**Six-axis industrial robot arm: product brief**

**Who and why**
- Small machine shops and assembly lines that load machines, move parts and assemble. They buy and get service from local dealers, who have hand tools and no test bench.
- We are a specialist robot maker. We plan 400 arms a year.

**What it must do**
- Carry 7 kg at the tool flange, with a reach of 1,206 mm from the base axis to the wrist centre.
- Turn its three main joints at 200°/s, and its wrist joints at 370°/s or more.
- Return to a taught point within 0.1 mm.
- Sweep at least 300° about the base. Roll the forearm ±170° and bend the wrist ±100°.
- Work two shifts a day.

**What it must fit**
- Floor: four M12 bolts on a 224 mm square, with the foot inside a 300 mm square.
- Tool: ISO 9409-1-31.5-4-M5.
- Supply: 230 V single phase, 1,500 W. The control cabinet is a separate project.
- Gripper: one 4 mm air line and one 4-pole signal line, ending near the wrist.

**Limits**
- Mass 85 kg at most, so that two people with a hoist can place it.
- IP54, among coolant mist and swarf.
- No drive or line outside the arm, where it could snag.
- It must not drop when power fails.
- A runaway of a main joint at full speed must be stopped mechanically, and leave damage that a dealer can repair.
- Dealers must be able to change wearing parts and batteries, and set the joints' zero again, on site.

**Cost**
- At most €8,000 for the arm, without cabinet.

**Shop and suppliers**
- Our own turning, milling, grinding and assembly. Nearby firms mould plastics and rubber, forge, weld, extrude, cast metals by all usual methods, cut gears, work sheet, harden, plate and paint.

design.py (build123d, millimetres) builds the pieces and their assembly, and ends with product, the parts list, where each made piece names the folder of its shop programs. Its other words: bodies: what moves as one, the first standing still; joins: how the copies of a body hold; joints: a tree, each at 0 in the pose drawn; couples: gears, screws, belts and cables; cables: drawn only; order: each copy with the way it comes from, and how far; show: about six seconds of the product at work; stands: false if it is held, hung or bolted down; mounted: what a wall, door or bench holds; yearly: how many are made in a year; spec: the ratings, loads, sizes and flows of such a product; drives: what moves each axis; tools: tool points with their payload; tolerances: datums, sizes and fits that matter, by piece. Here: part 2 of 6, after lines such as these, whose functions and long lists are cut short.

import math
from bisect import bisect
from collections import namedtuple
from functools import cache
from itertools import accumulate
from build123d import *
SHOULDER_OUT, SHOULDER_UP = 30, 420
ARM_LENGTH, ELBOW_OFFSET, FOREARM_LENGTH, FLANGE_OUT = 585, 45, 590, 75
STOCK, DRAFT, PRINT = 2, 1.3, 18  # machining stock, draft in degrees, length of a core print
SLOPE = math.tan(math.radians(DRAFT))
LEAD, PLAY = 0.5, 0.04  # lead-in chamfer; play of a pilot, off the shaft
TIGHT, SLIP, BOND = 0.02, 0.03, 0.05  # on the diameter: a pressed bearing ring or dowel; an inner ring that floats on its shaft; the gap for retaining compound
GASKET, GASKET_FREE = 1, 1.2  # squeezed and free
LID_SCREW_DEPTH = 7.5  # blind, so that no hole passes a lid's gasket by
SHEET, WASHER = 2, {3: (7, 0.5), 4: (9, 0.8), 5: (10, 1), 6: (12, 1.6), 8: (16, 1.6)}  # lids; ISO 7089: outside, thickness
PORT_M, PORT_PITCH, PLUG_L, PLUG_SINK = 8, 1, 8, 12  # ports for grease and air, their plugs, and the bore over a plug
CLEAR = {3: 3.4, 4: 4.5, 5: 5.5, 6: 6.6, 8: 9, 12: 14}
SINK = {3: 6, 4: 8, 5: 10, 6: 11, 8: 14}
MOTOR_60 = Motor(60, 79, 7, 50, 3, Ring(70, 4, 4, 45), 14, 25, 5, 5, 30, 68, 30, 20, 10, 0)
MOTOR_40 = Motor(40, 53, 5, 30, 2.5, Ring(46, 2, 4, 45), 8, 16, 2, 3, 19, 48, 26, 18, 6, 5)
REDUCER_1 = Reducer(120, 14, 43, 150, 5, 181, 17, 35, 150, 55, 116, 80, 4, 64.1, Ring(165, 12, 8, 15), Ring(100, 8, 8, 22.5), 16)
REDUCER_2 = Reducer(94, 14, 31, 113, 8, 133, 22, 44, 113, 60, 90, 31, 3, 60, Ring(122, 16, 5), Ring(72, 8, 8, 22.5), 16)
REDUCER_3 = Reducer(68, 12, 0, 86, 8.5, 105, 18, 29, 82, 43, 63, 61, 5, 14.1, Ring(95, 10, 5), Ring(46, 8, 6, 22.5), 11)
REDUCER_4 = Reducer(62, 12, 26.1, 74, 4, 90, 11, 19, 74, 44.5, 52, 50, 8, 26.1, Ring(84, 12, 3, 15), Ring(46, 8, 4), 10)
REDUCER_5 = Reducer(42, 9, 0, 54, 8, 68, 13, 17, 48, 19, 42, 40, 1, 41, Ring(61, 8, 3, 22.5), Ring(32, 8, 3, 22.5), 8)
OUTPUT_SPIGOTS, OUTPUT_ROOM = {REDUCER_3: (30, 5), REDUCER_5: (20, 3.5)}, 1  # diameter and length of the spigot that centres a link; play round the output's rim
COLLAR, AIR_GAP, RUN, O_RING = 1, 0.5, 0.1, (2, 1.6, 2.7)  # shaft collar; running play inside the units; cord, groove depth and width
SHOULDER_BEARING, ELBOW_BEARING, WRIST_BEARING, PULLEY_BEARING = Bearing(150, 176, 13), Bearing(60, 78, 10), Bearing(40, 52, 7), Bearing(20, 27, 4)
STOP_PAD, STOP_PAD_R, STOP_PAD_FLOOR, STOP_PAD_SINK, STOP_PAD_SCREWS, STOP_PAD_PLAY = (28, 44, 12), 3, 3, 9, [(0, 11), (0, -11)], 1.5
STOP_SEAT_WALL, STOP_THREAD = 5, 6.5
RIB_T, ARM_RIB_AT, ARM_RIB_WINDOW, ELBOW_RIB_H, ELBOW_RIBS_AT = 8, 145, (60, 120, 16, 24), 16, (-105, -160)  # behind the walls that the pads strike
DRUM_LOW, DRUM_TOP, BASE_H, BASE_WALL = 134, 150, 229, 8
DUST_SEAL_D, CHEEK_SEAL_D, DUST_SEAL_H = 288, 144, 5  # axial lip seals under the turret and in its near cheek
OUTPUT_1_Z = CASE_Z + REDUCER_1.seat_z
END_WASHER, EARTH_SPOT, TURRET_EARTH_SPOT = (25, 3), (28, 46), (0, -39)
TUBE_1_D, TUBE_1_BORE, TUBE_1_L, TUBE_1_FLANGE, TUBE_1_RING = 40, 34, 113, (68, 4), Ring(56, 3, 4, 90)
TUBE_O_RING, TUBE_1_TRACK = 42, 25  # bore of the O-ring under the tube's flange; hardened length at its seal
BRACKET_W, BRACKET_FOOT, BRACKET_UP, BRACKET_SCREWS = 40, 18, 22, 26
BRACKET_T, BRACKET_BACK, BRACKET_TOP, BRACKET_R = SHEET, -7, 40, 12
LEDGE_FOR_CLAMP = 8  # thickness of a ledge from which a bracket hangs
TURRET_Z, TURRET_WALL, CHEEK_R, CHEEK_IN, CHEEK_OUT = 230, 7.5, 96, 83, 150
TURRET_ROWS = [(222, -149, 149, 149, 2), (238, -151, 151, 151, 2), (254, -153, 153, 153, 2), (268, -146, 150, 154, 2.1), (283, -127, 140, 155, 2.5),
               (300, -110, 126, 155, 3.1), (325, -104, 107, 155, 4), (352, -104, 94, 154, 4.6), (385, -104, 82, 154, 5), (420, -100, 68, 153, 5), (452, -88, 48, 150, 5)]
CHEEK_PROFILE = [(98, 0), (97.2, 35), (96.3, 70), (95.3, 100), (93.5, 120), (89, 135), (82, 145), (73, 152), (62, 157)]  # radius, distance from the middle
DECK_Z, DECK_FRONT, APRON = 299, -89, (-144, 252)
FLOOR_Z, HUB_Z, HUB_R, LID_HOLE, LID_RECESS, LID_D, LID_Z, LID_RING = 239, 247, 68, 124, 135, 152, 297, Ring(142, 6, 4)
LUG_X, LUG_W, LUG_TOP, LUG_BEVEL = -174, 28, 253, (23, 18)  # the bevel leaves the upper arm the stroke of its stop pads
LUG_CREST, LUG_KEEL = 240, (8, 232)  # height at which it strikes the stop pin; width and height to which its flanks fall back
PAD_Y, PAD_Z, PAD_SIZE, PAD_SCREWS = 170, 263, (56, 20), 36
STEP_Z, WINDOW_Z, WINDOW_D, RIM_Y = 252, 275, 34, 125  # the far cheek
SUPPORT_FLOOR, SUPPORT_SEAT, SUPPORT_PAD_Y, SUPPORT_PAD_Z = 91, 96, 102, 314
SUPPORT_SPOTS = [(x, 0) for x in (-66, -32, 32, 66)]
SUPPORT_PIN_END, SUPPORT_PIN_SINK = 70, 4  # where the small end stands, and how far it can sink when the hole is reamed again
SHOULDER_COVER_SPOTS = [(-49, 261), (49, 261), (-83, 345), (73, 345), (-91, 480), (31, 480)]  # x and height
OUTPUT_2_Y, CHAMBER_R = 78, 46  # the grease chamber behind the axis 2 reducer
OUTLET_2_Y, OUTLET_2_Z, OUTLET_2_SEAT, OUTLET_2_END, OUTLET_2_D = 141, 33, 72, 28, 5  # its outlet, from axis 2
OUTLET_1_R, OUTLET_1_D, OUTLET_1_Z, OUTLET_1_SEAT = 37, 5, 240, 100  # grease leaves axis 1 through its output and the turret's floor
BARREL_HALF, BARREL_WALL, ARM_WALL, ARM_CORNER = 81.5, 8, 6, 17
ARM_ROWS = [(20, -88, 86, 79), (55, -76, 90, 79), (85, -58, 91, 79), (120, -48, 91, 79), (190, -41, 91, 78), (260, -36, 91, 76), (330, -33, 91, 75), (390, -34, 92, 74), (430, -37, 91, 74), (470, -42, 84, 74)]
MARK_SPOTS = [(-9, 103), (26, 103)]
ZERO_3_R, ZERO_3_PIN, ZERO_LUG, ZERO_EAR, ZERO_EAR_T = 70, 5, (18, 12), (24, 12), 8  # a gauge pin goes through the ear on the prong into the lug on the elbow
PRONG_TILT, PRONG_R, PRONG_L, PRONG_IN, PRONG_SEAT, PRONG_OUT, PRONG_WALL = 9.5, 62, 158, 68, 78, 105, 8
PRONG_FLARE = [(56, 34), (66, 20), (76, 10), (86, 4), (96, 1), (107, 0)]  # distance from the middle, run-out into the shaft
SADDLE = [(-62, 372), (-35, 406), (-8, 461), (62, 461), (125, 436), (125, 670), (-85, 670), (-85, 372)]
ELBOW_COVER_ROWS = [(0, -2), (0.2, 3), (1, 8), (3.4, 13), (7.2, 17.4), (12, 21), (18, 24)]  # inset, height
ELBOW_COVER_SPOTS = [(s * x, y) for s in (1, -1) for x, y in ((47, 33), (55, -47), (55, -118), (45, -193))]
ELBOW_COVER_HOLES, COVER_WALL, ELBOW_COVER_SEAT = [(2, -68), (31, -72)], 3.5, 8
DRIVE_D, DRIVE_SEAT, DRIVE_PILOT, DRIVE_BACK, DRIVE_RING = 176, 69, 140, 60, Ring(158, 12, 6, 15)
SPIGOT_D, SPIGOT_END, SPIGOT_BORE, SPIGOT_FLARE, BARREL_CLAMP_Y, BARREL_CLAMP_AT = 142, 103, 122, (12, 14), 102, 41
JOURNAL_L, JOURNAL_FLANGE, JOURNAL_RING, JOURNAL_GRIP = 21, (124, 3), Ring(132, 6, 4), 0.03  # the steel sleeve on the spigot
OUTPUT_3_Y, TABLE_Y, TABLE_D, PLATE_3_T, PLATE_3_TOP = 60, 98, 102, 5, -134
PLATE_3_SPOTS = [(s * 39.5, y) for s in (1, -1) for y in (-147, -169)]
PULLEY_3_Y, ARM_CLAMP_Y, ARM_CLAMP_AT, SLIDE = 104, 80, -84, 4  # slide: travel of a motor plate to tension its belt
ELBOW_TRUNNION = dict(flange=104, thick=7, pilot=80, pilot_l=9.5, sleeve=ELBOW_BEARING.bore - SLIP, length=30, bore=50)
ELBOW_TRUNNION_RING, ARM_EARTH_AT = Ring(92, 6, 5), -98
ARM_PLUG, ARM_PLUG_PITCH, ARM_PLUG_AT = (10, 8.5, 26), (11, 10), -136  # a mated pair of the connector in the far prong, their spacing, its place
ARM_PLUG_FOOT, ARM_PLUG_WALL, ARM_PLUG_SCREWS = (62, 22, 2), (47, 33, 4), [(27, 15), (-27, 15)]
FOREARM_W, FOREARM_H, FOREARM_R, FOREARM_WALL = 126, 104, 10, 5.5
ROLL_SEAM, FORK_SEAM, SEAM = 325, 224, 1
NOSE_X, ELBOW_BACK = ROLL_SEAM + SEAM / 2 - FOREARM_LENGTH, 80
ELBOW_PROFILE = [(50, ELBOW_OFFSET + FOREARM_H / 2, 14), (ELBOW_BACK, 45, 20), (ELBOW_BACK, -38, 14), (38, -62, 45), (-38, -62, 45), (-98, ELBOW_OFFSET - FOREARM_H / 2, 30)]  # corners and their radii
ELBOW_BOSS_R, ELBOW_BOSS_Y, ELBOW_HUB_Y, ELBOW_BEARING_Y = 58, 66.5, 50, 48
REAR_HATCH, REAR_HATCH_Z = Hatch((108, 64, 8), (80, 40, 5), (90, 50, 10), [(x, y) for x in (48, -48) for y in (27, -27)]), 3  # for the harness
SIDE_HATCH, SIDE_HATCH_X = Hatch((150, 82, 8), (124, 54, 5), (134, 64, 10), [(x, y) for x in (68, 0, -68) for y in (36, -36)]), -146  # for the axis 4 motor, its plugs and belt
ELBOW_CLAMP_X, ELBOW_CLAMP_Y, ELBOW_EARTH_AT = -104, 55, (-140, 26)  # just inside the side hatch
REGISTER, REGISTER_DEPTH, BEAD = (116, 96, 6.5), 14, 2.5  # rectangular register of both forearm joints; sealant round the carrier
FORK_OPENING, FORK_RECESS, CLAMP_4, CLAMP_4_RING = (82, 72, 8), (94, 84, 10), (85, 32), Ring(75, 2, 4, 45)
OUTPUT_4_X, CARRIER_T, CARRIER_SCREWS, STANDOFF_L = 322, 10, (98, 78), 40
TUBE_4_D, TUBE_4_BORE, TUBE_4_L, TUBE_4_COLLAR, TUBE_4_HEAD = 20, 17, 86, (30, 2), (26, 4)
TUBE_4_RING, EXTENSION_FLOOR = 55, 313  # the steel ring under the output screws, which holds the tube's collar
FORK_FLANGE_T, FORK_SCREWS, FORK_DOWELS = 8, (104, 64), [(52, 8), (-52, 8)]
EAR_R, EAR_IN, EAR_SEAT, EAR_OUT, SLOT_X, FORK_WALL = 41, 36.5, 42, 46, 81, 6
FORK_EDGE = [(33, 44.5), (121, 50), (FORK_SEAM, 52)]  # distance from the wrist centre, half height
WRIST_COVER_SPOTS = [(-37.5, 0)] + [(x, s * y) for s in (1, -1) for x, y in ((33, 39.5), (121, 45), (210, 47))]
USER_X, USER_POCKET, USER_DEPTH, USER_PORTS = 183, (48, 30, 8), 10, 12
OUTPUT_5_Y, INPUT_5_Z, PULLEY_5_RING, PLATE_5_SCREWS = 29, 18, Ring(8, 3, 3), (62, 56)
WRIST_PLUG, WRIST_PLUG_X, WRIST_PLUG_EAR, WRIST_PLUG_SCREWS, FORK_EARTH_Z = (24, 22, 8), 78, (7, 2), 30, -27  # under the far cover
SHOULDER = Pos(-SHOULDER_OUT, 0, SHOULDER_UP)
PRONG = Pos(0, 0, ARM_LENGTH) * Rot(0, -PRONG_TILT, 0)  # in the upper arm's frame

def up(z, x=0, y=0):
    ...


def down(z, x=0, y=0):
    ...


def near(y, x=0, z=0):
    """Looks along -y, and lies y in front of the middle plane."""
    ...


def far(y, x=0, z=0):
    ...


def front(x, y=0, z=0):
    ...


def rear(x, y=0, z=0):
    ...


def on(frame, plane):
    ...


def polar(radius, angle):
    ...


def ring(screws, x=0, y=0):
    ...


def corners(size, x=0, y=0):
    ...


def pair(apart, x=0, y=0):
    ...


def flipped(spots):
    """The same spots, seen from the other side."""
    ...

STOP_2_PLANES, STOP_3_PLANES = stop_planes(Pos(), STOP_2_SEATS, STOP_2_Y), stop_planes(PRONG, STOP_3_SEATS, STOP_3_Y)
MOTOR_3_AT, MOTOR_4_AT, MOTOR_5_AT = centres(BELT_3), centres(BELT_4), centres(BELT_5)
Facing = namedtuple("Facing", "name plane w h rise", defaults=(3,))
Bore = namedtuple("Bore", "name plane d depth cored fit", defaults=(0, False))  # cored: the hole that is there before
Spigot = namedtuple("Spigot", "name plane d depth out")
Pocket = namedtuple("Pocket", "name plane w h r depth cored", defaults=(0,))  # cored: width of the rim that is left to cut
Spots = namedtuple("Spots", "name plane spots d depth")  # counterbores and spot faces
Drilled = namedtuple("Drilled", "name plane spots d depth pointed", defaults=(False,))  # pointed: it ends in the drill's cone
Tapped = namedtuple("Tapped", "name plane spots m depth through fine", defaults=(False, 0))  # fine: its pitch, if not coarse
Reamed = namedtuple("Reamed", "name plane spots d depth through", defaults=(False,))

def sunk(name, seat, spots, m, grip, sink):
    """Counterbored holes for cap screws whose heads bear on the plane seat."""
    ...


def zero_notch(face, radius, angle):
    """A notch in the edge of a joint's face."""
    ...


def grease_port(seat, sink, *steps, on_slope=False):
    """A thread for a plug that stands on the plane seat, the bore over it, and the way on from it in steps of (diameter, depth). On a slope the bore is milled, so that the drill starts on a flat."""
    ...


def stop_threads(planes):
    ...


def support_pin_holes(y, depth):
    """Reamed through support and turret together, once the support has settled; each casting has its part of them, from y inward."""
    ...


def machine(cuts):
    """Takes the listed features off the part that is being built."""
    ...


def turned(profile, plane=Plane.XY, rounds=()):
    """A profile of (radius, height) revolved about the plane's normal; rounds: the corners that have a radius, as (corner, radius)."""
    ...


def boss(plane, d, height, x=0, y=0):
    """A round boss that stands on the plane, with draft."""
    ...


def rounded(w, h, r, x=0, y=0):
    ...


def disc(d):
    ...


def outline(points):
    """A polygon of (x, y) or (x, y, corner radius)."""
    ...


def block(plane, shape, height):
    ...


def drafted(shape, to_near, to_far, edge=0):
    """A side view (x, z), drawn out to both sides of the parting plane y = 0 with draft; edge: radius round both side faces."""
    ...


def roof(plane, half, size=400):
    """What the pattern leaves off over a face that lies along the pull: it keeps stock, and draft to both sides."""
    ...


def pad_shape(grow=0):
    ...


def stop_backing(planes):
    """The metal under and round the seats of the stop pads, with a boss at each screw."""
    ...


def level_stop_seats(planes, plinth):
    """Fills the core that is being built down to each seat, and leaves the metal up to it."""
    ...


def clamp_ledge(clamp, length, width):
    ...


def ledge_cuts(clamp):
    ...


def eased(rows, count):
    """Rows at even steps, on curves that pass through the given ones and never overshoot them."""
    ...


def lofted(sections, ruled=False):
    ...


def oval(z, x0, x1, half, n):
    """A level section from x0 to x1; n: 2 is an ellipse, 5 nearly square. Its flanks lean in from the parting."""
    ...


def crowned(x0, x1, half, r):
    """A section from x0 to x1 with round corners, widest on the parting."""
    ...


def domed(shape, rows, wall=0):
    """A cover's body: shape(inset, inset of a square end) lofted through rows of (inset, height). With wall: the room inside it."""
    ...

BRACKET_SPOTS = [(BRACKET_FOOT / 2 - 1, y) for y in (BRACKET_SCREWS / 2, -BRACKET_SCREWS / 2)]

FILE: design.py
# ================================================================ Turret, shoulder support and cover: all three are cut from one skin
@cache
def shoulder_body(wall=0):
    rows = [(z, x0 + wall, x1 - wall, half - wall, n) for z, x0, x1, half, n in eased(TURRET_ROWS, 17)]
    side = [(r - wall, y - wall * (y / CHEEK_PROFILE[-1][1]) ** 3) for r, y in CHEEK_PROFILE]
    with BuildPart() as body:
        loft([oval(*row) for row in rows])
        with BuildSketch(up(SHOULDER_UP, -SHOULDER_OUT)):
            with BuildLine():
                Spline(*side)
                Spline(*[(r, -y) for r, y in side])
                Polyline(side[-1], (0, side[-1][1]), (0, -side[-1][1]), (side[-1][0], -side[-1][1]))
            make_face()
        revolve(axis=Axis(SHOULDER.position, (0, 1, 0)))
        add([block(way(CHEEK_OUT - wall), rounded(400, 1200, 1), 20) for way in (near, far)], mode=Mode.SUBTRACT)  # the flat of each cheek
    return body.part


def saddle_shape(grow=0):
    """The gap between the cheeks, seen from the side."""
    (x, z), deck = APRON, DECK_Z - grow
    run = (DECK_FRONT - x) / (DECK_Z - z)
    x += grow * math.hypot(1, run)
    return outline([(x - 14 * run, z - 14), (x + (deck - z) * run, deck, 12), (170, deck), (170, 545), (-185, 545), (-185, z - 14)])


def far_block(y, z):
    """All that lies beyond y and over z, on the far side; its floor falls away for draft."""
    with BuildPart() as body:
        with BuildSketch(Plane.YZ):
            Polygon((y, z), (y + 100, z - 100 * SLOPE), (y + 100, 600), (y, 600), align=None)
        extrude(amount=250, both=True)
    return body.part


def stop_lug():
    """Its flanks are undercut, so that it strikes the stop pin high up and keeps its hold while the stud bends."""
    (keel, z), low = LUG_KEEL, TURRET_Z - 8
    with BuildPart() as lug:
        add(drafted(outline([(LUG_X, low), (-143, low), (-143, LUG_TOP), (LUG_X + LUG_BEVEL[0], LUG_TOP, 5), (LUG_X, LUG_TOP - LUG_BEVEL[1], 3)]), LUG_W / 2, LUG_W / 2))
        with BuildSketch(Plane.YZ):
            Polygon((keel / 2, low), (LUG_W / 2, low), (LUG_W / 2, LUG_CREST), (keel / 2, z), align=None)
            mirror(about=Plane.YZ)
        extrude(amount=LUG_X, dir=(1, 0, 0), mode=Mode.SUBTRACT)
    return lug.part


CHEEK = far(-CHEEK_IN, -SHOULDER_OUT, SHOULDER_UP)
RING_SEAT = CHEEK_OUT - 6
CASE_2_Y, PILOT_2_END = OUTPUT_2_Y + REDUCER_2.seat_z, OUTPUT_2_Y + REDUCER_2.tail_z + 1
OUTLET_1, OUTLET_2 = far(OUTLET_1_SEAT, 0, OUTLET_1_Z), on(SHOULDER, rear(OUTLET_2_SEAT, -OUTLET_2_Y, OUTLET_2_Z))


@cache
def turret_skin():
    with BuildPart() as skin:
        add(shoulder_body())
        add(far_block(CHEEK_IN + STOCK, STEP_Z + 3), mode=Mode.SUBTRACT)
        add(stop_lug())
        with BuildSketch(near(140, 0, PAD_Z)):  # pad for the zero gauge
            SlotOverall(PAD_SIZE[0] + 2, PAD_SIZE[1] + 2)
        extrude(amount=PAD_Y + STOCK - 140, taper=2)
        add(roof(down(TURRET_Z), DRUM_TOP), mode=Mode.SUBTRACT)
    return skin.part


@cache
def turret_room():
    wall_y, axis = CHEEK_IN - 20, near(0, -SHOULDER_OUT, SHOULDER_UP)
    with BuildPart() as room:
        add(shoulder_body(TURRET_WALL))
        add([block(down(FLOOR_Z), rounded(400, 400, 1), 30), block(far(wall_y), rounded(400, 1200, 1), 120)], mode=Mode.SUBTRACT)
        add(block(far(-CHEEK_IN - 12), saddle_shape(9).mirror(Plane.YZ), 200), mode=Mode.SUBTRACT)  # deck, apron and the cheek's inner wall
        add(boss(up(FLOOR_Z - 1), 2 * HUB_R, HUB_Z + STOCK + 1 - FLOOR_Z), mode=Mode.SUBTRACT)
        add([boss(down(DECK_Z - 8), 10, 6, x, y) for x, y in ring(LID_RING)], mode=Mode.SUBTRACT)
        r = REDUCER_2.tail_d / 2 - STOCK
        add(turned([(r, CASE_2_Y - STOCK), (r + 15, CASE_2_Y - STOCK), (r + 18, CHEEK_OUT), (CHAMBER_R, CHEEK_OUT), (CHAMBER_R, PILOT_2_END - STOCK), (r, PILOT_2_END - STOCK)], axis),
            mode=Mode.SUBTRACT)  # seat of the reducer
        add([block(OUTLET_2.offset(-PLUG_L - 6), disc(PLUG_SINK + 8), 50), *stop_backing(STOP_2_PLANES)], mode=Mode.SUBTRACT)
        add(turned([(0, CHEEK_IN - 2), (REDUCER_2.flange_d / 2, CHEEK_IN - 2), (REDUCER_2.flange_d / 2, CHEEK_IN + 14), (0, CHEEK_IN + 14)], axis))
        add(turned([(0, DECK_Z - 14), (LID_HOLE / 2, DECK_Z - 14), (LID_HOLE / 2, DECK_Z + 5), (0, DECK_Z + 5)]))
        add(boss(far(wall_y - 2, 0, WINDOW_Z), WINDOW_D - 5, CHEEK_IN + 2 * STOCK + 4 - wall_y))  # cable window
        add(drafted(saddle_shape(), CHEEK_IN, CHEEK_IN + 12) - stop_lug())
        level_stop_seats(STOP_2_PLANES, STOP_SEAT_WALL + 1)
    return room.part


SUPPORT_FACE = far(CHEEK_IN, 0, WINDOW_Z)
TURRET_CUTS = [
    Facing("underside", down(TURRET_Z, -12), 2 * DRUM_TOP + 36, 2 * DRUM_TOP + 6, 6),
    Bore("pilot of the axis 1 output", down(TURRET_Z), REDUCER_1.out_d, OUTPUT_1_Z - TURRET_Z, 0, True),
    Bore("seat of the cable tube", down(OUTPUT_1_Z), TUBE_1_D, HUB_Z + STOCK + 1 - OUTPUT_1_Z, 0, True),
    Drilled("output screws", down(OUTPUT_1_Z), ring(REDUCER_1.out), CLEAR[REDUCER_1.out.m], HUB_Z + STOCK - OUTPUT_1_Z),
    Drilled("grease outlet", down(OUTPUT_1_Z), [(0, -OUTLET_1_R)], OUTLET_1_D, OUTLET_1_Z - OUTPUT_1_Z),
    zero_notch(down(TURRET_Z), DRUM_TOP, 90),
    Pocket("step for the support", up(STEP_Z + 4, 0, CHEEK_IN + STOCK + LEAD + 40), 290, 80, 10, 4),
    Bore("seat of the lid", up(DECK_Z + 3), LID_D + 2, DECK_Z + 3 - LID_Z, LID_HOLE),
    Bore("recess for the gasket", up(LID_Z), LID_RECESS, GASKET, LID_HOLE),
    Bore("top of the hub", up(HUB_Z + 3), LID_HOLE - 4, 3, TUBE_1_D),
    Bore("recess for the O-ring", up(HUB_Z), TUBE_O_RING + 2 * O_RING[0], O_RING[1], TUBE_1_D),
    Tapped("lid screws", up(LID_Z), ring(LID_RING), LID_RING.m, LID_SCREW_DEPTH),
    Tapped("tube screws", up(HUB_Z), ring(TUBE_1_RING), TUBE_1_RING.m, 8),
    Tapped("earth screw", up(HUB_Z), [TURRET_EARTH_SPOT], 4, 7),
    Pocket("face for the support", far(CHEEK_IN + 3, 0, STEP_Z + 35), 300, 70, 10, 3),
    Tapped("support screws", SUPPORT_FACE, SUPPORT_SPOTS, 8, 14),
    support_pin_holes(CHEEK_IN, CHEEK_IN - SUPPORT_PIN_END + SUPPORT_PIN_SINK),
    Bore("way for the reducer", CHEEK, REDUCER_2.flange_d + 3, CASE_2_Y - CHEEK_IN, REDUCER_2.tail_d - 2 * STOCK),
    Bore("seat of the cheek seal", CHEEK, CHEEK_SEAL_D, DUST_SEAL_H, REDUCER_2.flange_d),
    Bore("pilot of the reducer", CHEEK.offset(CHEEK_IN - CASE_2_Y), REDUCER_2.tail_d, PILOT_2_END - CASE_2_Y, 2 * CHAMBER_R, True),
    *sunk("ring of screws", near(RING_SEAT, -SHOULDER_OUT, SHOULDER_UP), ring(REDUCER_2.case), REDUCER_2.case.m, RING_SEAT - CASE_2_Y, 6.5),
    Facing("gauge pad", near(PAD_Y, 0, PAD_Z), PAD_SIZE[0] + 4, PAD_SIZE[1] + 4),
    Tapped("gauge pad screws", near(PAD_Y, 0, PAD_Z), pair(PAD_SCREWS), 5, 10),
    *grease_port(OUTLET_1, DRUM_TOP + 2 - OUTLET_1_SEAT, (PORT_M - PORT_PITCH, OUTLET_1_SEAT - OUTLET_1_R + 3)),
    *grease_port(OUTLET_2, 16, (PORT_M - PORT_PITCH, PLUG_L + 7), (OUTLET_2_D, OUTLET_2_SEAT - OUTLET_2_END), on_slope=True),
    *stop_threads(STOP_2_PLANES),
]


def make_turret():
    with BuildPart() as turret:
        add(turret_skin())
        add(turret_room(), mode=Mode.SUBTRACT)
        machine(TURRET_CUTS)
    return turret.part


def cheek_slice(y0, y1, z):
    """The far cheek from y0 to y1, over a floor that rises outward for draft."""
    with BuildPart() as body:
        with BuildSketch(Plane.YZ):
            Polygon((y0, z), (y1, z + (y1 - y0) * SLOPE), (y1, 600), (y0, 600), align=None)
        extrude(amount=250, both=True)
    return body.part


def rim_bosses(plane, height):
    return [boss(plane, 13, height, x * plane.x_dir.X, z) for x, z in SHOULDER_COVER_SPOTS]


@cache
def support_skin():
    with BuildPart() as skin:
        add(shoulder_body())
        add(cheek_slice(CHEEK_IN - STOCK, RIM_Y + STOCK, STEP_Z + 0.5), mode=Mode.INTERSECT)
    return skin.part


@cache
def support_room():
    axis, seat, top = far(0, -SHOULDER_OUT, SHOULDER_UP), SHOULDER_BEARING.od / 2 - STOCK, RIM_Y + STOCK
    lip, lip_y = SHOULDER_BEARING.od / 2 - 5, SPIGOT_END + STOCK
    with BuildPart() as room:
        add(shoulder_body(TURRET_WALL))
        add(cheek_slice(SUPPORT_FLOOR, top, STEP_Z + 6), mode=Mode.INTERSECT)
        add(turned([(0, 80), (CHEEK_R + 1, 80), (CHEEK_R - 1, SPIGOT_END + 4), (0, SPIGOT_END + 4)], axis), mode=Mode.SUBTRACT)  # bearing ring
        add(block(far(80), rounded(170, 60, 4, 0, WINDOW_Z - 3), SUPPORT_SEAT + STOCK - 80), mode=Mode.SUBTRACT)  # bolting bar, for screws and taper pins
        add(block(far(80), rounded(BRACKET_W + 8, 2 * WINDOW_D, 6, 0, WINDOW_Z + WINDOW_D / 3), SUPPORT_SEAT + STOCK - 80), mode=Mode.SUBTRACT)  # it rims the window, and feeds the bracket's pad
        add(block(far(80), rounded(BRACKET_W + 4, 26, 4, 0, SUPPORT_PAD_Z + 2), SUPPORT_PAD_Y + STOCK - 80), mode=Mode.SUBTRACT)
        add(rim_bosses(far(80), top + 1 - 80), mode=Mode.SUBTRACT)
        add([boss(far(80), 13, top + 1 - 80, -x - math.copysign(6, x), z) for x, z in SHOULDER_COVER_SPOTS[2:4]], mode=Mode.SUBTRACT)  # the middle ones grow out of the wall
        add(turned([(0, CHEEK_IN - PRINT), (seat - 1, CHEEK_IN - PRINT), (seat, CHEEK_IN - STOCK), (seat, lip_y - 2 * STOCK), (lip, lip_y - 2 * STOCK), (lip, lip_y + 3), (0, lip_y + 3)], axis))
        add(boss(far(top - 1, -SHOULDER_OUT + 10, SHOULDER_UP - 20), 110, PRINT))
    return room.part


SUPPORT_BACK = near(-CHEEK_IN, 0, WINDOW_Z)
SUPPORT_AXIS = near(-CHEEK_IN, -SHOULDER_OUT, SHOULDER_UP)
CHEEK_CLAMP = Plane((0, SUPPORT_PAD_Y, SUPPORT_PAD_Z - 8), (0, 0, 1), (0, 1, 0))
SUPPORT_CUTS = [
    Facing("inner face", near(-CHEEK_IN, 0, 385), 270, 276),
    Bore("bearing seat", SUPPORT_AXIS, SHOULDER_BEARING.od + BOND, SPIGOT_END + LEAD - CHEEK_IN, SHOULDER_BEARING.od - 10, True),
    Bore("cable window", SUPPORT_BACK, WINDOW_D, SUPPORT_SEAT + STOCK + 1 - CHEEK_IN),
    Drilled("support screws", SUPPORT_BACK, flipped(SUPPORT_SPOTS), CLEAR[8], SUPPORT_SEAT + STOCK - CHEEK_IN),
    support_pin_holes(SUPPORT_SEAT + STOCK, SUPPORT_SEAT + STOCK - CHEEK_IN),
    zero_notch(SUPPORT_AXIS, CHEEK_R, 0),
    Facing("rim", far(RIM_Y, 0, 385), 250, 276),
    Spots("screw seats", far(SUPPORT_SEAT + 3, 0, WINDOW_Z), SUPPORT_SPOTS, 16, 3),
    Pocket("bracket pad", far(SUPPORT_PAD_Y + 6, 0, SUPPORT_PAD_Z), BRACKET_W + 10, 26, 5.5, 6),
    Tapped("bracket screws", CHEEK_CLAMP, BRACKET_SPOTS, 4, 8),
    Tapped("cover screws", far(RIM_Y), flipped(SHOULDER_COVER_SPOTS), 4, 10),
]


def make_shoulder_support():
    """It finds its place on the bearing before its screws are tightened; only then are the holes of its taper pins reamed."""
    with BuildPart() as support:
        add(support_skin())
        add(support_room(), mode=Mode.SUBTRACT)
        machine(SUPPORT_CUTS)
    return support.part


COVER_Y = RIM_Y + GASKET
SHOULDER_COVER_SEAT = COVER_Y + 8


@cache
def shoulder_cover_skin():
    with BuildPart() as skin:
        add(shoulder_body())
        add(cheek_slice(COVER_Y - STOCK, CHEEK_OUT + 10, STEP_Z + 1.5), mode=Mode.INTERSECT)
    return skin.part


@cache
def shoulder_cover_room():
    with BuildPart() as room:
        add(shoulder_body(TURRET_WALL - 2))
        add(cheek_slice(COVER_Y - STOCK - 1, CHEEK_OUT, STEP_Z + 6), mode=Mode.INTERSECT)
        add(rim_bosses(near(-CHEEK_OUT), CHEEK_OUT - COVER_Y + STOCK + 2), mode=Mode.SUBTRACT)
    return room.part


SHOULDER_COVER_CUTS = [
    Facing("joint face", near(-COVER_Y, 0, 385), 250, 276),
    Drilled("cover screws", near(-COVER_Y), SHOULDER_COVER_SPOTS, CLEAR[4], SHOULDER_COVER_SEAT - COVER_Y),
    Spots("heads of the cover screws", far(CHEEK_OUT + LEAD), flipped(SHOULDER_COVER_SPOTS), SINK[4], CHEEK_OUT + LEAD - SHOULDER_COVER_SEAT),
]


@cache
def make_shoulder_cover():
    with BuildPart() as cover:
        add(shoulder_cover_skin())
        add(shoulder_cover_room(), mode=Mode.SUBTRACT)
        machine(SHOULDER_COVER_CUTS)
    return cover.part


# ================================================================ Upper arm
def prong_shape(inset, back=0, run_out=0):
    r, foot = PRONG_R - inset, PRONG_R - inset + run_out
    with BuildSketch() as sketch:
        with BuildLine():
            ThreePointArc((r, 0), (0, r), (-r, 0))
            Line((-r, 0), (-r, -PRONG_L))
            if run_out:
                add(Edge.make_ellipse(r, foot, up(0, 0, -PRONG_L), 180, 360))
            else:
                ThreePointArc((-r, -PRONG_L), (0, -PRONG_L - r), (r, -PRONG_L))
            Line((r, -PRONG_L), (r, 0))
        make_face()
    return sketch.sketch


def prong_plane(side, y, a=0, b=0):
    return on(PRONG, side(y, a, b))


def shaft_body(wall=0):
    return lofted([Pos(0, 0, w) * crowned(x0 + wall, x1 - wall, half - wall, ARM_CORNER - wall) for w, x0, x1, half in eased(ARM_ROWS, 19)])


def fork_gap(grow=0):
    """The gap between the prongs, with its saddle."""
    rise = [(x + grow * (k < 3), w - grow * (k < 5)) for k, (x, w) in enumerate(SADDLE)]
    shape = outline([(*p, 14) if k in (1, 2, 3) else p for k, p in enumerate(rise)])
    with BuildPart() as gap:
        add(drafted(shape, PRONG_IN + grow, PRONG_IN + grow))
        if not grow:
            sides = [e for side in gap.faces().filter_by(Axis.Y) for e in side.edges()]
            fillet([e for e in sides if SADDLE[0][1] + 5 < e.center().Z < SADDLE[2][1] + 5 and SADDLE[0][0] < e.center().X < SADDLE[4][0] - 5], 10)
    return gap.part


@cache
def upper_arm_skin():
    end, crown, spigot = BARREL_HALF + STOCK, CHEEK_R + BARREL_HALF * SLOPE, SPIGOT_D / 2 + STOCK
    with BuildPart() as skin:
        add(turned([(0, -end), (CHEEK_R, -end), (crown, 0), (CHEEK_R, end), (spigot + 0.5, end), (spigot, SPIGOT_END + STOCK), (0, SPIGOT_END + STOCK)], far(0)))
        add(shaft_body())
        for side in (near, far):
            loft([prong_plane(side, y).location * prong_shape((y - PRONG_OUT) * SLOPE, run_out=run_out + 0.1) for y, run_out in eased(PRONG_FLARE, 9)])
        with BuildSketch(near(PRONG_IN - STOCK, (ZERO_EAR[0] - ZERO_EAR[1]) / 2 - ZERO_3_R, ARM_LENGTH)):  # ear for the zero pin
            SlotOverall(*ZERO_EAR)
        extrude(amount=ZERO_EAR_T + STOCK, taper=DRAFT)
    return skin.part


@cache
def upper_arm_room():
    r, mouth, top = CHEEK_R - BARREL_WALL + 1, DRIVE_PILOT / 2 - STOCK, PRONG_OUT + STOCK
    with BuildPart() as room:
        add(shaft_body(ARM_WALL))
        add(turned([(0, -TABLE_Y + 8), (PRONG_R - 12, -TABLE_Y + 8), (PRONG_R - 12, PRONG_SEAT + 1), (0, PRONG_SEAT + 1)], prong_plane(far, 0, 0, -PRONG_L)))
        add(fork_gap(ARM_WALL), mode=Mode.SUBTRACT)
        add([block(up(ARM_RIB_AT - RIB_T / 2), rounded(300, 300, 1) - rounded(*ARM_RIB_WINDOW), RIB_T), *stop_backing(STOP_3_PLANES)], mode=Mode.SUBTRACT)
        add([block(near(DRIVE_BACK - 8), rounded(220, 200, 1), 60), block(far(BARREL_HALF - 11), rounded(220, 200, 1), 60)], mode=Mode.SUBTRACT)
        add([boss(near(BARREL_HALF), 16, -16, x, w) for x, w in MARK_SPOTS], mode=Mode.SUBTRACT)
        add(turned([(0, -end_of_print(BARREL_HALF)), (mouth - 1, -end_of_print(BARREL_HALF)), (mouth, -BARREL_HALF), (mouth, 8 - DRIVE_BACK), (r, 8 - DRIVE_BACK), (r, BARREL_HALF - 11),
                    (SPIGOT_BORE / 2 + SPIGOT_FLARE[0], BARREL_HALF - 11), (SPIGOT_BORE / 2, BARREL_HALF - 11 + SPIGOT_FLARE[1]),
                    (SPIGOT_BORE / 2, SPIGOT_END), (SPIGOT_BORE / 2 - 1, end_of_print(SPIGOT_END)), (0, end_of_print(SPIGOT_END))], far(0)))
        add(clamp_ledge(BARREL_CLAMP, SPIGOT_BORE / 2 + 2 - BARREL_CLAMP_AT, BRACKET_W + 4), mode=Mode.SUBTRACT)
        for side in (near, far):
            with BuildPart(mode=Mode.PRIVATE) as pocket:
                with BuildSketch(prong_plane(side, PRONG_SEAT - 2)):
                    add(prong_shape(PRONG_WALL + STOCK))
                    with Locations(*ELBOW_COVER_SPOTS):
                        Circle(6, mode=Mode.SUBTRACT)
                extrude(amount=top - PRONG_SEAT + 2)
                add(boss(prong_plane(side, PRONG_IN), 2 * PRONG_R - 8, PRONG_SEAT + STOCK - PRONG_IN), mode=Mode.SUBTRACT)
                if side is near:  # table for the motor plate, with its window
                    add(block(prong_plane(near, PRONG_IN), rounded(140, 120, 1, 0, PLATE_3_TOP - 48), TABLE_Y + STOCK - PRONG_IN), mode=Mode.SUBTRACT)
                    add(block(prong_plane(near, TABLE_Y - 10), rounded(MOTOR_60.frame + 4, MOTOR_60.frame + 6, 9, 0, 1 - MOTOR_3_AT), 14))
                else:
                    add(block(prong_plane(far, PRONG_IN), rounded(BRACKET_W + 4, 40, 4, 0, ARM_CLAMP_AT), ARM_CLAMP_Y + STOCK - PRONG_IN), mode=Mode.SUBTRACT)
                with BuildSketch(prong_plane(side, top - 1)):
                    add(prong_shape(PRONG_WALL + 9))
                extrude(amount=PRINT, taper=3)
                add(turned([(0, PRONG_IN - 2), (36, PRONG_IN - 2), (36, PRONG_SEAT + 3), (0, PRONG_SEAT + 3)], prong_plane(side, 0)))
            add(pocket.part)
        add(block(ARM_PLUG_SEAT.offset(PRONG_IN - ARM_CLAMP_Y), rounded(ARM_PLUG_FOOT[0] + 4, 16, 4, 0, ARM_PLUG_SCREWS[0][1]), ARM_CLAMP_Y + STOCK - PRONG_IN), mode=Mode.SUBTRACT)
        add(fork_gap())
        level_stop_seats(STOP_3_PLANES, STOP_SEAT_WALL - 1)
        add([block(plane, Pos(STOP_PAD[0] / 2) * pad_shape(STOP_PAD_PLAY), STOP_PAD[2]) for plane in STOP_3_PLANES[2:]])  # the rear seats run out over the edge
    return room.part


def end_of_print(face):
    return face + STOCK + PRINT


BARREL_CLAMP = Plane((0, BARREL_CLAMP_Y, BARREL_CLAMP_AT), (0, 0, 1), (0, -1, 0))
PRONG_CLAMP, ARM_EARTH = on(PRONG, Plane((0, ARM_CLAMP_Y, ARM_CLAMP_AT), (0, 0, 1), (0, 1, 0))), prong_plane(far, ARM_CLAMP_Y, 0, ARM_EARTH_AT)
ARM_PLUG_SEAT, MARK_Y = prong_plane(far, ARM_CLAMP_Y, 0, ARM_PLUG_AT), BARREL_HALF - 4
UPPER_ARM_CUTS = [
    Facing("near rim", prong_plane(near, PRONG_OUT, 0, -PRONG_L / 2), 2 * PRONG_R + 4, PRONG_L + 2 * PRONG_R + 6),
    Facing("near end of the barrel", near(BARREL_HALF), 2 * CHEEK_R + 4, 2 * CHEEK_R + 4),
    Bore("seat of the drive flange", near(BARREL_HALF), DRIVE_D + 0.5, BARREL_HALF - DRIVE_SEAT, DRIVE_PILOT - 2 * STOCK - 2),
    Bore("pilot of the drive flange", near(DRIVE_SEAT), DRIVE_PILOT, DRIVE_SEAT - DRIVE_BACK + 9, DRIVE_PILOT - 2 * STOCK, True),
    Pocket("way to the grease inlet", near(BARREL_HALF, CHEEK_R - 4), 24, 14, 6.5, BARREL_HALF - DRIVE_SEAT),
    Bore("seat of the axis 3 reducer", prong_plane(near, PRONG_OUT), REDUCER_3.flange_d + 2, PRONG_OUT - PRONG_SEAT, 72),
    Bore("pilot of the axis 3 reducer", prong_plane(near, PRONG_SEAT), REDUCER_3.nose_d, PRONG_SEAT - PRONG_IN + 1, 72, True),
    Bore("table", prong_plane(near, TABLE_Y + 3, 0, -PRONG_L), TABLE_D - 2, 3, 50),
    Pocket("table", prong_plane(near, TABLE_Y + 3, 0, PLATE_3_TOP - 10), TABLE_D - 2, 30, 10, 3),
    Spots("gauge screw seats", near(BARREL_HALF), MARK_SPOTS, 12, BARREL_HALF - MARK_Y),
    Tapped("drive flange screws", near(DRIVE_SEAT), ring(DRIVE_RING), DRIVE_RING.m, 12),
    Tapped("gauge screws", near(MARK_Y), MARK_SPOTS, 5, 8),
    Reamed("zero pin", near(PRONG_IN + ZERO_EAR_T, -ZERO_3_R, ARM_LENGTH), [(0, 0)], ZERO_3_PIN, ZERO_EAR_T, True),
    Tapped("reducer screws", prong_plane(near, PRONG_SEAT), ring(REDUCER_3.case), REDUCER_3.case.m, PRONG_SEAT - PRONG_IN, True),
    Tapped("motor plate screws", prong_plane(near, TABLE_Y), PLATE_3_SPOTS, 5, 8, True),
    Tapped("cover screws", prong_plane(near, PRONG_OUT), ELBOW_COVER_SPOTS, 4, 10),
    Facing("far rim", prong_plane(far, PRONG_OUT, 0, -PRONG_L / 2), 2 * PRONG_R + 4, PRONG_L + 2 * PRONG_R + 6),
    Facing("end of the spigot", far(SPIGOT_END), SPIGOT_D + 8, SPIGOT_D + 8),
    Spigot("sleeve spigot", far(SPIGOT_END), SPIGOT_D - PLAY, SPIGOT_END - BARREL_HALF, 2 * CHEEK_R + 4),
    Tapped("sleeve screws", far(SPIGOT_END), ring(JOURNAL_RING), JOURNAL_RING.m, 10),
    zero_notch(far(BARREL_HALF), CHEEK_R, 180),
    *ledge_cuts(BARREL_CLAMP),
    Bore("seat of the trunnion", prong_plane(far, PRONG_OUT), REDUCER_3.flange_d + 2, PRONG_OUT - PRONG_SEAT, 72),
    Bore("pilot of the trunnion", prong_plane(far, PRONG_SEAT), ELBOW_TRUNNION["pilot"], PRONG_SEAT - PRONG_IN + 1, 72, True),
    Pocket("bracket pad", prong_plane(far, ARM_CLAMP_Y + 3, 0, ARM_CLAMP_AT), BRACKET_W + 12, 46, 10, 3),
    Pocket("connector pad", on(ARM_PLUG_SEAT.location, up(3, 0, ARM_PLUG_SCREWS[0][1])), ARM_PLUG_FOOT[0] + 16, 26, 10, 3),
    Tapped("connector screws", ARM_PLUG_SEAT, ARM_PLUG_SCREWS, 4, 7),
    Tapped("trunnion screws", prong_plane(far, PRONG_SEAT), ring(ELBOW_TRUNNION_RING), ELBOW_TRUNNION_RING.m, PRONG_SEAT - PRONG_IN, True),
    Tapped("bracket screws", PRONG_CLAMP, BRACKET_SPOTS, 4, 7.5),
    Tapped("earth screw", ARM_EARTH, [(0, 0)], 4, 7),
    Tapped("cover screws", prong_plane(far, PRONG_OUT), ELBOW_COVER_SPOTS, 4, 10),
    *stop_threads(STOP_3_PLANES),
]


def make_upper_arm():
    with BuildPart() as arm:
        add(upper_arm_skin())
        add(upper_arm_room(), mode=Mode.SUBTRACT)
        machine(UPPER_ARM_CUTS)
    return arm.part

def cover_room(shape, rows, spots, pad, holes):
    """The inside of a domed cover, with a boss at each screw and under each blind hole."""
    top = rows[-1][1]
    with BuildPart() as room:
        add(domed(shape, rows, COVER_WALL))
        add([boss(down(top), pad, top + STOCK + 2, x, -y) for x, y in spots], mode=Mode.SUBTRACT)
        add([boss(down(top), 8, 9, x, -y) for x, y in holes], mode=Mode.SUBTRACT)
    return room.part


@cache
def elbow_cover_skin():
    return domed(prong_shape, ELBOW_COVER_ROWS)


@cache
def elbow_cover_room():
    return cover_room(prong_shape, ELBOW_COVER_ROWS, ELBOW_COVER_SPOTS, 10.5, ELBOW_COVER_HOLES)


ELBOW_COVER_H = ELBOW_COVER_ROWS[-1][1]
ELBOW_COVER_CUTS = [
    Facing("joint face", down(0, 0, -PRONG_L / 2), 2 * PRONG_R + 4, PRONG_L + 2 * PRONG_R + 4),
    *sunk("cover screws", up(ELBOW_COVER_SEAT), ELBOW_COVER_SPOTS, 4, ELBOW_COVER_SEAT, ELBOW_COVER_H - ELBOW_COVER_SEAT),
    Tapped("holes for hose clips", up(ELBOW_COVER_H), ELBOW_COVER_HOLES, 4, 5),
]


@cache
def make_elbow_cover():
    with BuildPart() as cover:
        add(elbow_cover_skin())
        add(elbow_cover_room(), mode=Mode.SUBTRACT)
        machine(ELBOW_COVER_CUTS)
    return cover.part


# ================================================================ Elbow housing, about axis 3
def elbow_shape(wall=0):
    top, low, crown = ELBOW_OFFSET + FOREARM_H / 2, ELBOW_OFFSET - FOREARM_H / 2, FOREARM_W / 2 * SLOPE
    with BuildSketch() as sketch:
        add(outline([(NOSE_X - 20, low), (NOSE_X - 20, top), *ELBOW_PROFILE]))
        offset(amount=crown / 2 - wall, kind=Kind.INTERSECTION)
    return sketch.sketch


NOSE = front(NOSE_X, 0, ELBOW_OFFSET)
CARRIER_X = OUTPUT_4_X + REDUCER_4.seat_z  # from the wrist centre
CARRIER_DEPTH = CARRIER_X + CARRIER_T - ROLL_SEAM - SEAM / 2
REAR_HATCH_FACE, SIDE_HATCH_FACE = rear(ELBOW_BACK - SHEET, 0, REAR_HATCH_Z), far(FOREARM_W / 2 - SHEET, SIDE_HATCH_X, ELBOW_OFFSET)
HATCHES = [(REAR_HATCH, REAR_HATCH_FACE), (SIDE_HATCH, SIDE_HATCH_FACE)]
ELBOW_CLAMP = Plane((ELBOW_CLAMP_X, ELBOW_CLAMP_Y, ELBOW_OFFSET), (1, 0, 0), (0, -1, 0))
ELBOW_EARTH = far(ELBOW_CLAMP_Y - BRACKET_T, *ELBOW_EARTH_AT)


@cache
def elbow_housing_skin():
    with BuildPart() as skin:
        add(drafted(elbow_shape(), FOREARM_W / 2, FOREARM_W / 2, FOREARM_R))
        add(roof(NOSE, FOREARM_W / 2), mode=Mode.SUBTRACT)
        add([boss(side(FOREARM_W / 2 - 8), 2 * ELBOW_BOSS_R, ELBOW_BOSS_Y + STOCK + 8 - FOREARM_W / 2) for side in (near, far)])
        with BuildSketch(near(FOREARM_W / 2 - 1, -ZERO_3_R)):  # lug for the zero pin
            SlotOverall(*ZERO_LUG)
        extrude(amount=ELBOW_BOSS_Y + 1 - FOREARM_W / 2, taper=10)
    return skin.part


@cache
def elbow_housing_room():
    half, seat, lip = FOREARM_W / 2 - FOREARM_WALL, ELBOW_BEARING.od / 2 - STOCK, ELBOW_BEARING.od / 2 - 3
    (w, h, r), inside = REAR_HATCH.opening, FOREARM_H / 2 - FOREARM_WALL
    with BuildPart() as room:
        add(drafted(elbow_shape(FOREARM_WALL), half, half, 4))
        add(block(front(NOSE_X + CARRIER_DEPTH - 6), rounded(300, 300, 1), 60), mode=Mode.SUBTRACT)
        add([block(rear(NOSE_X, 0, ELBOW_OFFSET), rounded(30, 30, 6, y, z), CARRIER_DEPTH + 20) for y, z in corners([apart + 18 for apart in CARRIER_SCREWS])], mode=Mode.SUBTRACT)
        add(boss(far(-ELBOW_BOSS_Y), REDUCER_3.out_d + 12, ELBOW_BOSS_Y - ELBOW_HUB_Y + STOCK), mode=Mode.SUBTRACT)
        add(boss(near(-ELBOW_BOSS_Y), ELBOW_BEARING.od + 14, ELBOW_BOSS_Y - ELBOW_BEARING_Y + 4), mode=Mode.SUBTRACT)
        for x, side in zip(ELBOW_RIBS_AT, (1, -1)):
            add(block(rear(x - RIB_T / 2, 0, ELBOW_OFFSET + side * inside), rounded(FOREARM_W, 2 * ELBOW_RIB_H, 1), RIB_T), mode=Mode.SUBTRACT)
        for hatch, face in HATCHES:  # a frame behind each hatch, with a boss at each screw
            add(block(face.offset(-FOREARM_WALL - GASKET), rounded(hatch.size[0] + 18, hatch.size[1] + 12 * (hatch is SIDE_HATCH), 4), 9), mode=Mode.SUBTRACT)
            add([boss(face.offset(-FOREARM_WALL).reverse(), 9, FOREARM_WALL + 1, x, y) for x, y in hatch.screws], mode=Mode.SUBTRACT)
        add(turned([(0, ELBOW_BEARING_Y - 6), (lip, ELBOW_BEARING_Y - 6), (lip, ELBOW_BEARING_Y + STOCK), (seat, ELBOW_BEARING_Y + STOCK), (seat, ELBOW_BOSS_Y + STOCK),
                    (seat - 1, end_of_print(ELBOW_BOSS_Y)), (0, end_of_print(ELBOW_BOSS_Y))], far(0)))
        add(drafted(rounded(h, h, r, REAR_HATCH_FACE.origin.X, REAR_HATCH_Z), w / 2, w / 2, 4))
        with BuildSketch(SIDE_HATCH_FACE):
            RectangleRounded(*SIDE_HATCH.opening)
        extrude(amount=SHEET + PRINT, taper=DRAFT, both=True)
        add([clamp_ledge(ELBOW_CLAMP, 28, SIDE_HATCH.opening[1] + 6), block(ELBOW_EARTH.offset(-LEDGE_FOR_CLAMP), rounded(12, 22, 5, 0, -5), LEDGE_FOR_CLAMP + STOCK)], mode=Mode.SUBTRACT)
        add(register_core(NOSE_X, CARRIER_DEPTH, ELBOW_OFFSET))
    return room.part


def register_core(x, depth, z=0):
    """The cored mouth of a register, with its print."""
    half, high = REGISTER[0] / 2 - STOCK, REGISTER[1] / 2 - STOCK
    return drafted(outline([(x - PRINT - 4, z - high), (x + depth - STOCK, z - high), (x + depth - STOCK, z + high), (x - PRINT - 4, z + high)]), half, half, 5)


def hatch_seat(hatch, face):
    w, h, r = hatch.size
    return [Pocket("seat of the hatch", face.offset(3), w + 2, h + 2, r + 1, 3), Pocket("recess for the gasket", face, *hatch.recess, GASKET),
            Tapped("hatch screws", face, hatch.screws, 4, LID_SCREW_DEPTH)]


ELBOW_HOUSING_CUTS = [
    Facing("near boss", near(ELBOW_BOSS_Y), 2 * ELBOW_BOSS_R + 2, 2 * ELBOW_BOSS_R + 2),
    Bore("room for the axis 3 output", near(ELBOW_BOSS_Y), REDUCER_3.out_d + OUTPUT_ROOM, ELBOW_BOSS_Y - OUTPUT_3_Y),
    Bore("pilot of the output", near(OUTPUT_3_Y), OUTPUT_SPIGOTS[REDUCER_3][0], OUTPUT_3_Y - ELBOW_HUB_Y + STOCK + LEAD, 0, True),
    Drilled("output screws", near(OUTPUT_3_Y), ring(REDUCER_3.out), CLEAR[REDUCER_3.out.m], OUTPUT_3_Y - ELBOW_HUB_Y + STOCK),
    Reamed("zero pin", near(ELBOW_BOSS_Y, -ZERO_3_R), [(0, 0)], ZERO_3_PIN, 3.5),
    Facing("far boss", far(ELBOW_BOSS_Y), 2 * ELBOW_BOSS_R + 2, 2 * ELBOW_BOSS_R + 2),
    Bore("bearing seat", far(ELBOW_BOSS_Y), ELBOW_BEARING.od - TIGHT, ELBOW_BOSS_Y - ELBOW_BEARING_Y, ELBOW_BEARING.od - 6, True),
    Bore("seat of the output screws", far(3 - ELBOW_HUB_Y), REDUCER_3.out.pcd + WASHER[6][0] + 2, 3),
    *ledge_cuts(ELBOW_CLAMP),
    Spots("seat of the earth terminal", ELBOW_EARTH.offset(3), [(0, 0)], 14, 3),
    Tapped("earth screw", ELBOW_EARTH, [(0, 0)], 4, LEDGE_FOR_CLAMP, True),
    Facing("nose", NOSE, FOREARM_W + 4, FOREARM_H + 6, 5),
    Pocket("register", NOSE, *REGISTER, CARRIER_DEPTH, 14),
    Tapped("carrier screws", NOSE.offset(-CARRIER_DEPTH), corners(CARRIER_SCREWS), 6, 12),
    zero_notch(NOSE, FOREARM_W / 2, 180),
    *[cut for hatch, face in HATCHES for cut in hatch_seat(hatch, face)],
]


def make_elbow_housing():
    with BuildPart() as housing:
        add(elbow_housing_skin())
        add(elbow_housing_room(), mode=Mode.SUBTRACT)
        machine(ELBOW_HOUSING_CUTS)
    return housing.part


# ================================================================ Forearm, about the wrist centre
EXTENSION_END, FORK_END, FORK_FOOT = ROLL_SEAM - SEAM / 2, FORK_SEAM - SEAM / 2, FORK_SEAM + REGISTER_DEPTH


@cache
def extension_skin():
    high = FOREARM_H / 2 + FOREARM_W / 4 * SLOPE
    with BuildPart() as skin:
        add(block(on(Pos(FORK_SEAM - 10), Plane((0, 0, 0), (0, 0, 1), (1, 0, 0))), crowned(-high, high, FOREARM_W / 2, FOREARM_R), ROLL_SEAM - FORK_SEAM + 20))
        add([roof(front(FORK_SEAM), FOREARM_W / 2), roof(rear(EXTENSION_END), FOREARM_W / 2)], mode=Mode.SUBTRACT)
    return skin.part


@cache
def extension_room():
    half, high, floor = FOREARM_W / 2 - FOREARM_WALL, FOREARM_H / 2 - FOREARM_WALL, EXTENSION_FLOOR + 4
    with BuildPart() as room:
        add(drafted(outline([(FORK_FOOT - 6, -high), (floor, -high, 6), (floor, high, 6), (FORK_FOOT - 6, high)]), half, half, 4))
        add([block(side(EAR_OUT - 1), rounded(34, 120, 4, x * (FORK_FOOT + 1)), 20) for side, x in ((near, 1), (far, -1))], mode=Mode.SUBTRACT)  # ledges for the fork
        add(block(rear(FORK_SEAM), rounded(140, 120, 1) - rounded(*FORK_OPENING), REGISTER_DEPTH + FOREARM_WALL - 1), mode=Mode.SUBTRACT)  # land for its gasket
        add(boss(front(floor + 1), REDUCER_4.out_d + 8, floor + 1 - EXTENSION_FLOOR + STOCK), mode=Mode.SUBTRACT)
        add(register_core(FORK_SEAM, REGISTER_DEPTH))
    return room.part


EXTENSION_CUTS = [
    Facing("rear face", rear(EXTENSION_END), FOREARM_W + 4, FOREARM_H + 6, 5),
    Bore("pilot of the axis 4 output", rear(EXTENSION_END), REDUCER_4.out_d, EXTENSION_END - OUTPUT_4_X, 0, True),
    Bore("pilot of the cable tube", rear(OUTPUT_4_X), TUBE_4_D, OUTPUT_4_X - EXTENSION_FLOOR + STOCK + LEAD, 0, True),
    Drilled("output screws", rear(OUTPUT_4_X), ring(REDUCER_4.out), CLEAR[REDUCER_4.out.m], OUTPUT_4_X - EXTENSION_FLOOR + STOCK),
    zero_notch(rear(EXTENSION_END), FOREARM_W / 2, 0),
    Facing("front face", front(FORK_SEAM), FOREARM_W + 4, FOREARM_H + 6, 5),
    Pocket("register", front(FORK_SEAM), *REGISTER, REGISTER_DEPTH, 22),
    Bore("seat of the tube ring", front(EXTENSION_FLOOR - 3), TUBE_4_RING + 2, 3, TUBE_4_D),
    Bore("seat of the tube's collar", front(EXTENSION_FLOOR), TUBE_4_COLLAR[0] + 1, TUBE_4_COLLAR[1], TUBE_4_D),
    Tapped("fork screws", front(FORK_FOOT), corners(FORK_SCREWS), 5, 13),
    Reamed("fork dowels", front(FORK_FOOT), FORK_DOWELS, 5 - TIGHT, 7),
]


def make_forearm_extension():
    with BuildPart() as extension:
        add(extension_skin())
        add(extension_room(), mode=Mode.SUBTRACT)
        machine(EXTENSION_CUTS)
    return extension.part


def fork_shape(inset, back=0, swell=0):
    """The fork from the side; swell lifts the middle of its edges towards full height."""
    r, end, top = EAR_R - inset, FORK_END - back, FORK_EDGE[-1][1]
    edge = [polar(r, 96)] + [(min(x, end), h - inset + swell * (top - h) * (0.6 if x < SLOT_X else 1)) for x, h in FORK_EDGE[:-1]] + [(end, top - inset)]
    with BuildSketch() as sketch:
        with BuildLine():
            ThreePointArc(polar(r, 96), (-r, 0), polar(r, -96))
            for s in (1, -1):
                Spline(*[(x, s * y) for x, y in edge], tangents=(polar(1, 6 * s), (1, 0)))
            Line(edge[-1], (end, -edge[-1][1]))
        make_face()
    return sketch.sketch


@cache
def fork_skin():
    side, half, high = EAR_OUT + STOCK, REGISTER[0] / 2 + STOCK, REGISTER[1] / 2 + STOCK + 1
    with BuildPart() as skin:
        for way in (near, far):
            loft([near(y if way is near else -y).location * fork_shape((y - EAR_OUT) * SLOPE * 0.8, y * SLOPE - 6, swell) for y, swell in ((0, 1), (side / 3, 1), (2 * side / 3, 0.8), (side, 0))])
        add(drafted(outline([(FORK_FOOT - FORK_FLANGE_T - STOCK - 2, -high), (FORK_FOOT + STOCK + 1.5, -high), (FORK_FOOT + STOCK + 1.5, high), (FORK_FOOT - FORK_FLANGE_T - STOCK - 2, high)]), half, half))
    return skin.part


@cache
def fork_room():
    half, x0, x1 = EAR_OUT - FORK_WALL, SLOT_X + FORK_WALL, FORK_FOOT - FORK_FLANGE_T - 3
    high = FOREARM_H / 2 - FORK_WALL - 2
    with BuildPart() as room:
        add(drafted(outline([(x0, 1 - high, 6), (x1, -high - 1, 6), (x1, high + 1, 6), (x0, high - 1, 6)]), half, half, 3))
        add(block(near(EAR_SEAT - 6), rounded(PLATE_5_SCREWS[0] + 24, PLATE_5_SCREWS[1] + 20, 6, MOTOR_5_AT), 10), mode=Mode.SUBTRACT)
        add(block(up(FOREARM_H / 2 - USER_DEPTH - 5), rounded(USER_POCKET[0] + 10, USER_POCKET[1] + 10, 12, USER_X), 20), mode=Mode.SUBTRACT)
        for plane, w, h, x in ((near(EAR_SEAT - 8), MOTOR_40.frame + 16, MOTOR_40.frame + 5, MOTOR_5_AT), (near(half - 2), 44, 56, 190), (far(half - 2), 112, 62, -150)):  # windows
            with BuildSketch(plane):
                with Locations((x, 0)):
                    RectangleRounded(w, h, 7)
            extrude(amount=PRINT + 10, taper=DRAFT)
        add(turned([(0, x1 - 2), (32, x1 - 2), (32, FORK_FOOT + PRINT), (0, FORK_FOOT + PRINT + 2)], rear(0)))
        with BuildPart(mode=Mode.PRIVATE) as slot:
            add(drafted(outline([(-60, -70), (SLOT_X, -70), (SLOT_X, 70), (-60, 70)]), EAR_IN, EAR_IN))
            fillet([e for side in slot.faces().filter_by(Axis.Y) for e in side.edges() if e.center().X > SLOT_X - 5], 8)
        add(slot.part)
        add(turned([(0, -end_of_print(EAR_OUT)), (23.5, -end_of_print(EAR_OUT)), (24.5, -EAR_OUT), (24.5, EAR_OUT), (23.5, end_of_print(EAR_OUT)), (0, end_of_print(EAR_OUT))], far(0)))
    return room.part


USER_Z = FOREARM_H / 2 - USER_DEPTH
CROSS_WALL = far(EAR_OUT, SLOT_X + FORK_WALL / 2)
WRIST_PLUG_SPOTS = [(0, side * WRIST_PLUG_SCREWS / 2) for side in (1, -1)]


def fork_side(side, way):
    wall = FORK_FOOT - FORK_FLANGE_T
    return [Facing("joint face", side(EAR_OUT, 83), 256, FOREARM_H + 4),
            Pocket("front of the flange", side(EAR_OUT + 16, wall - 12), 24, FOREARM_H + 30, 10, 16),
            Bore("flange seat", side(EAR_OUT), REDUCER_5.flange_d + 1, EAR_OUT - EAR_SEAT, 49),
            Bore("pilot", side(EAR_SEAT), REDUCER_5.nose_d, EAR_SEAT - EAR_IN + 1, 49, True),
            Tapped("cover screws", side(EAR_OUT), [(way * x, y) for x, y in WRIST_COVER_SPOTS], 3, 6)]
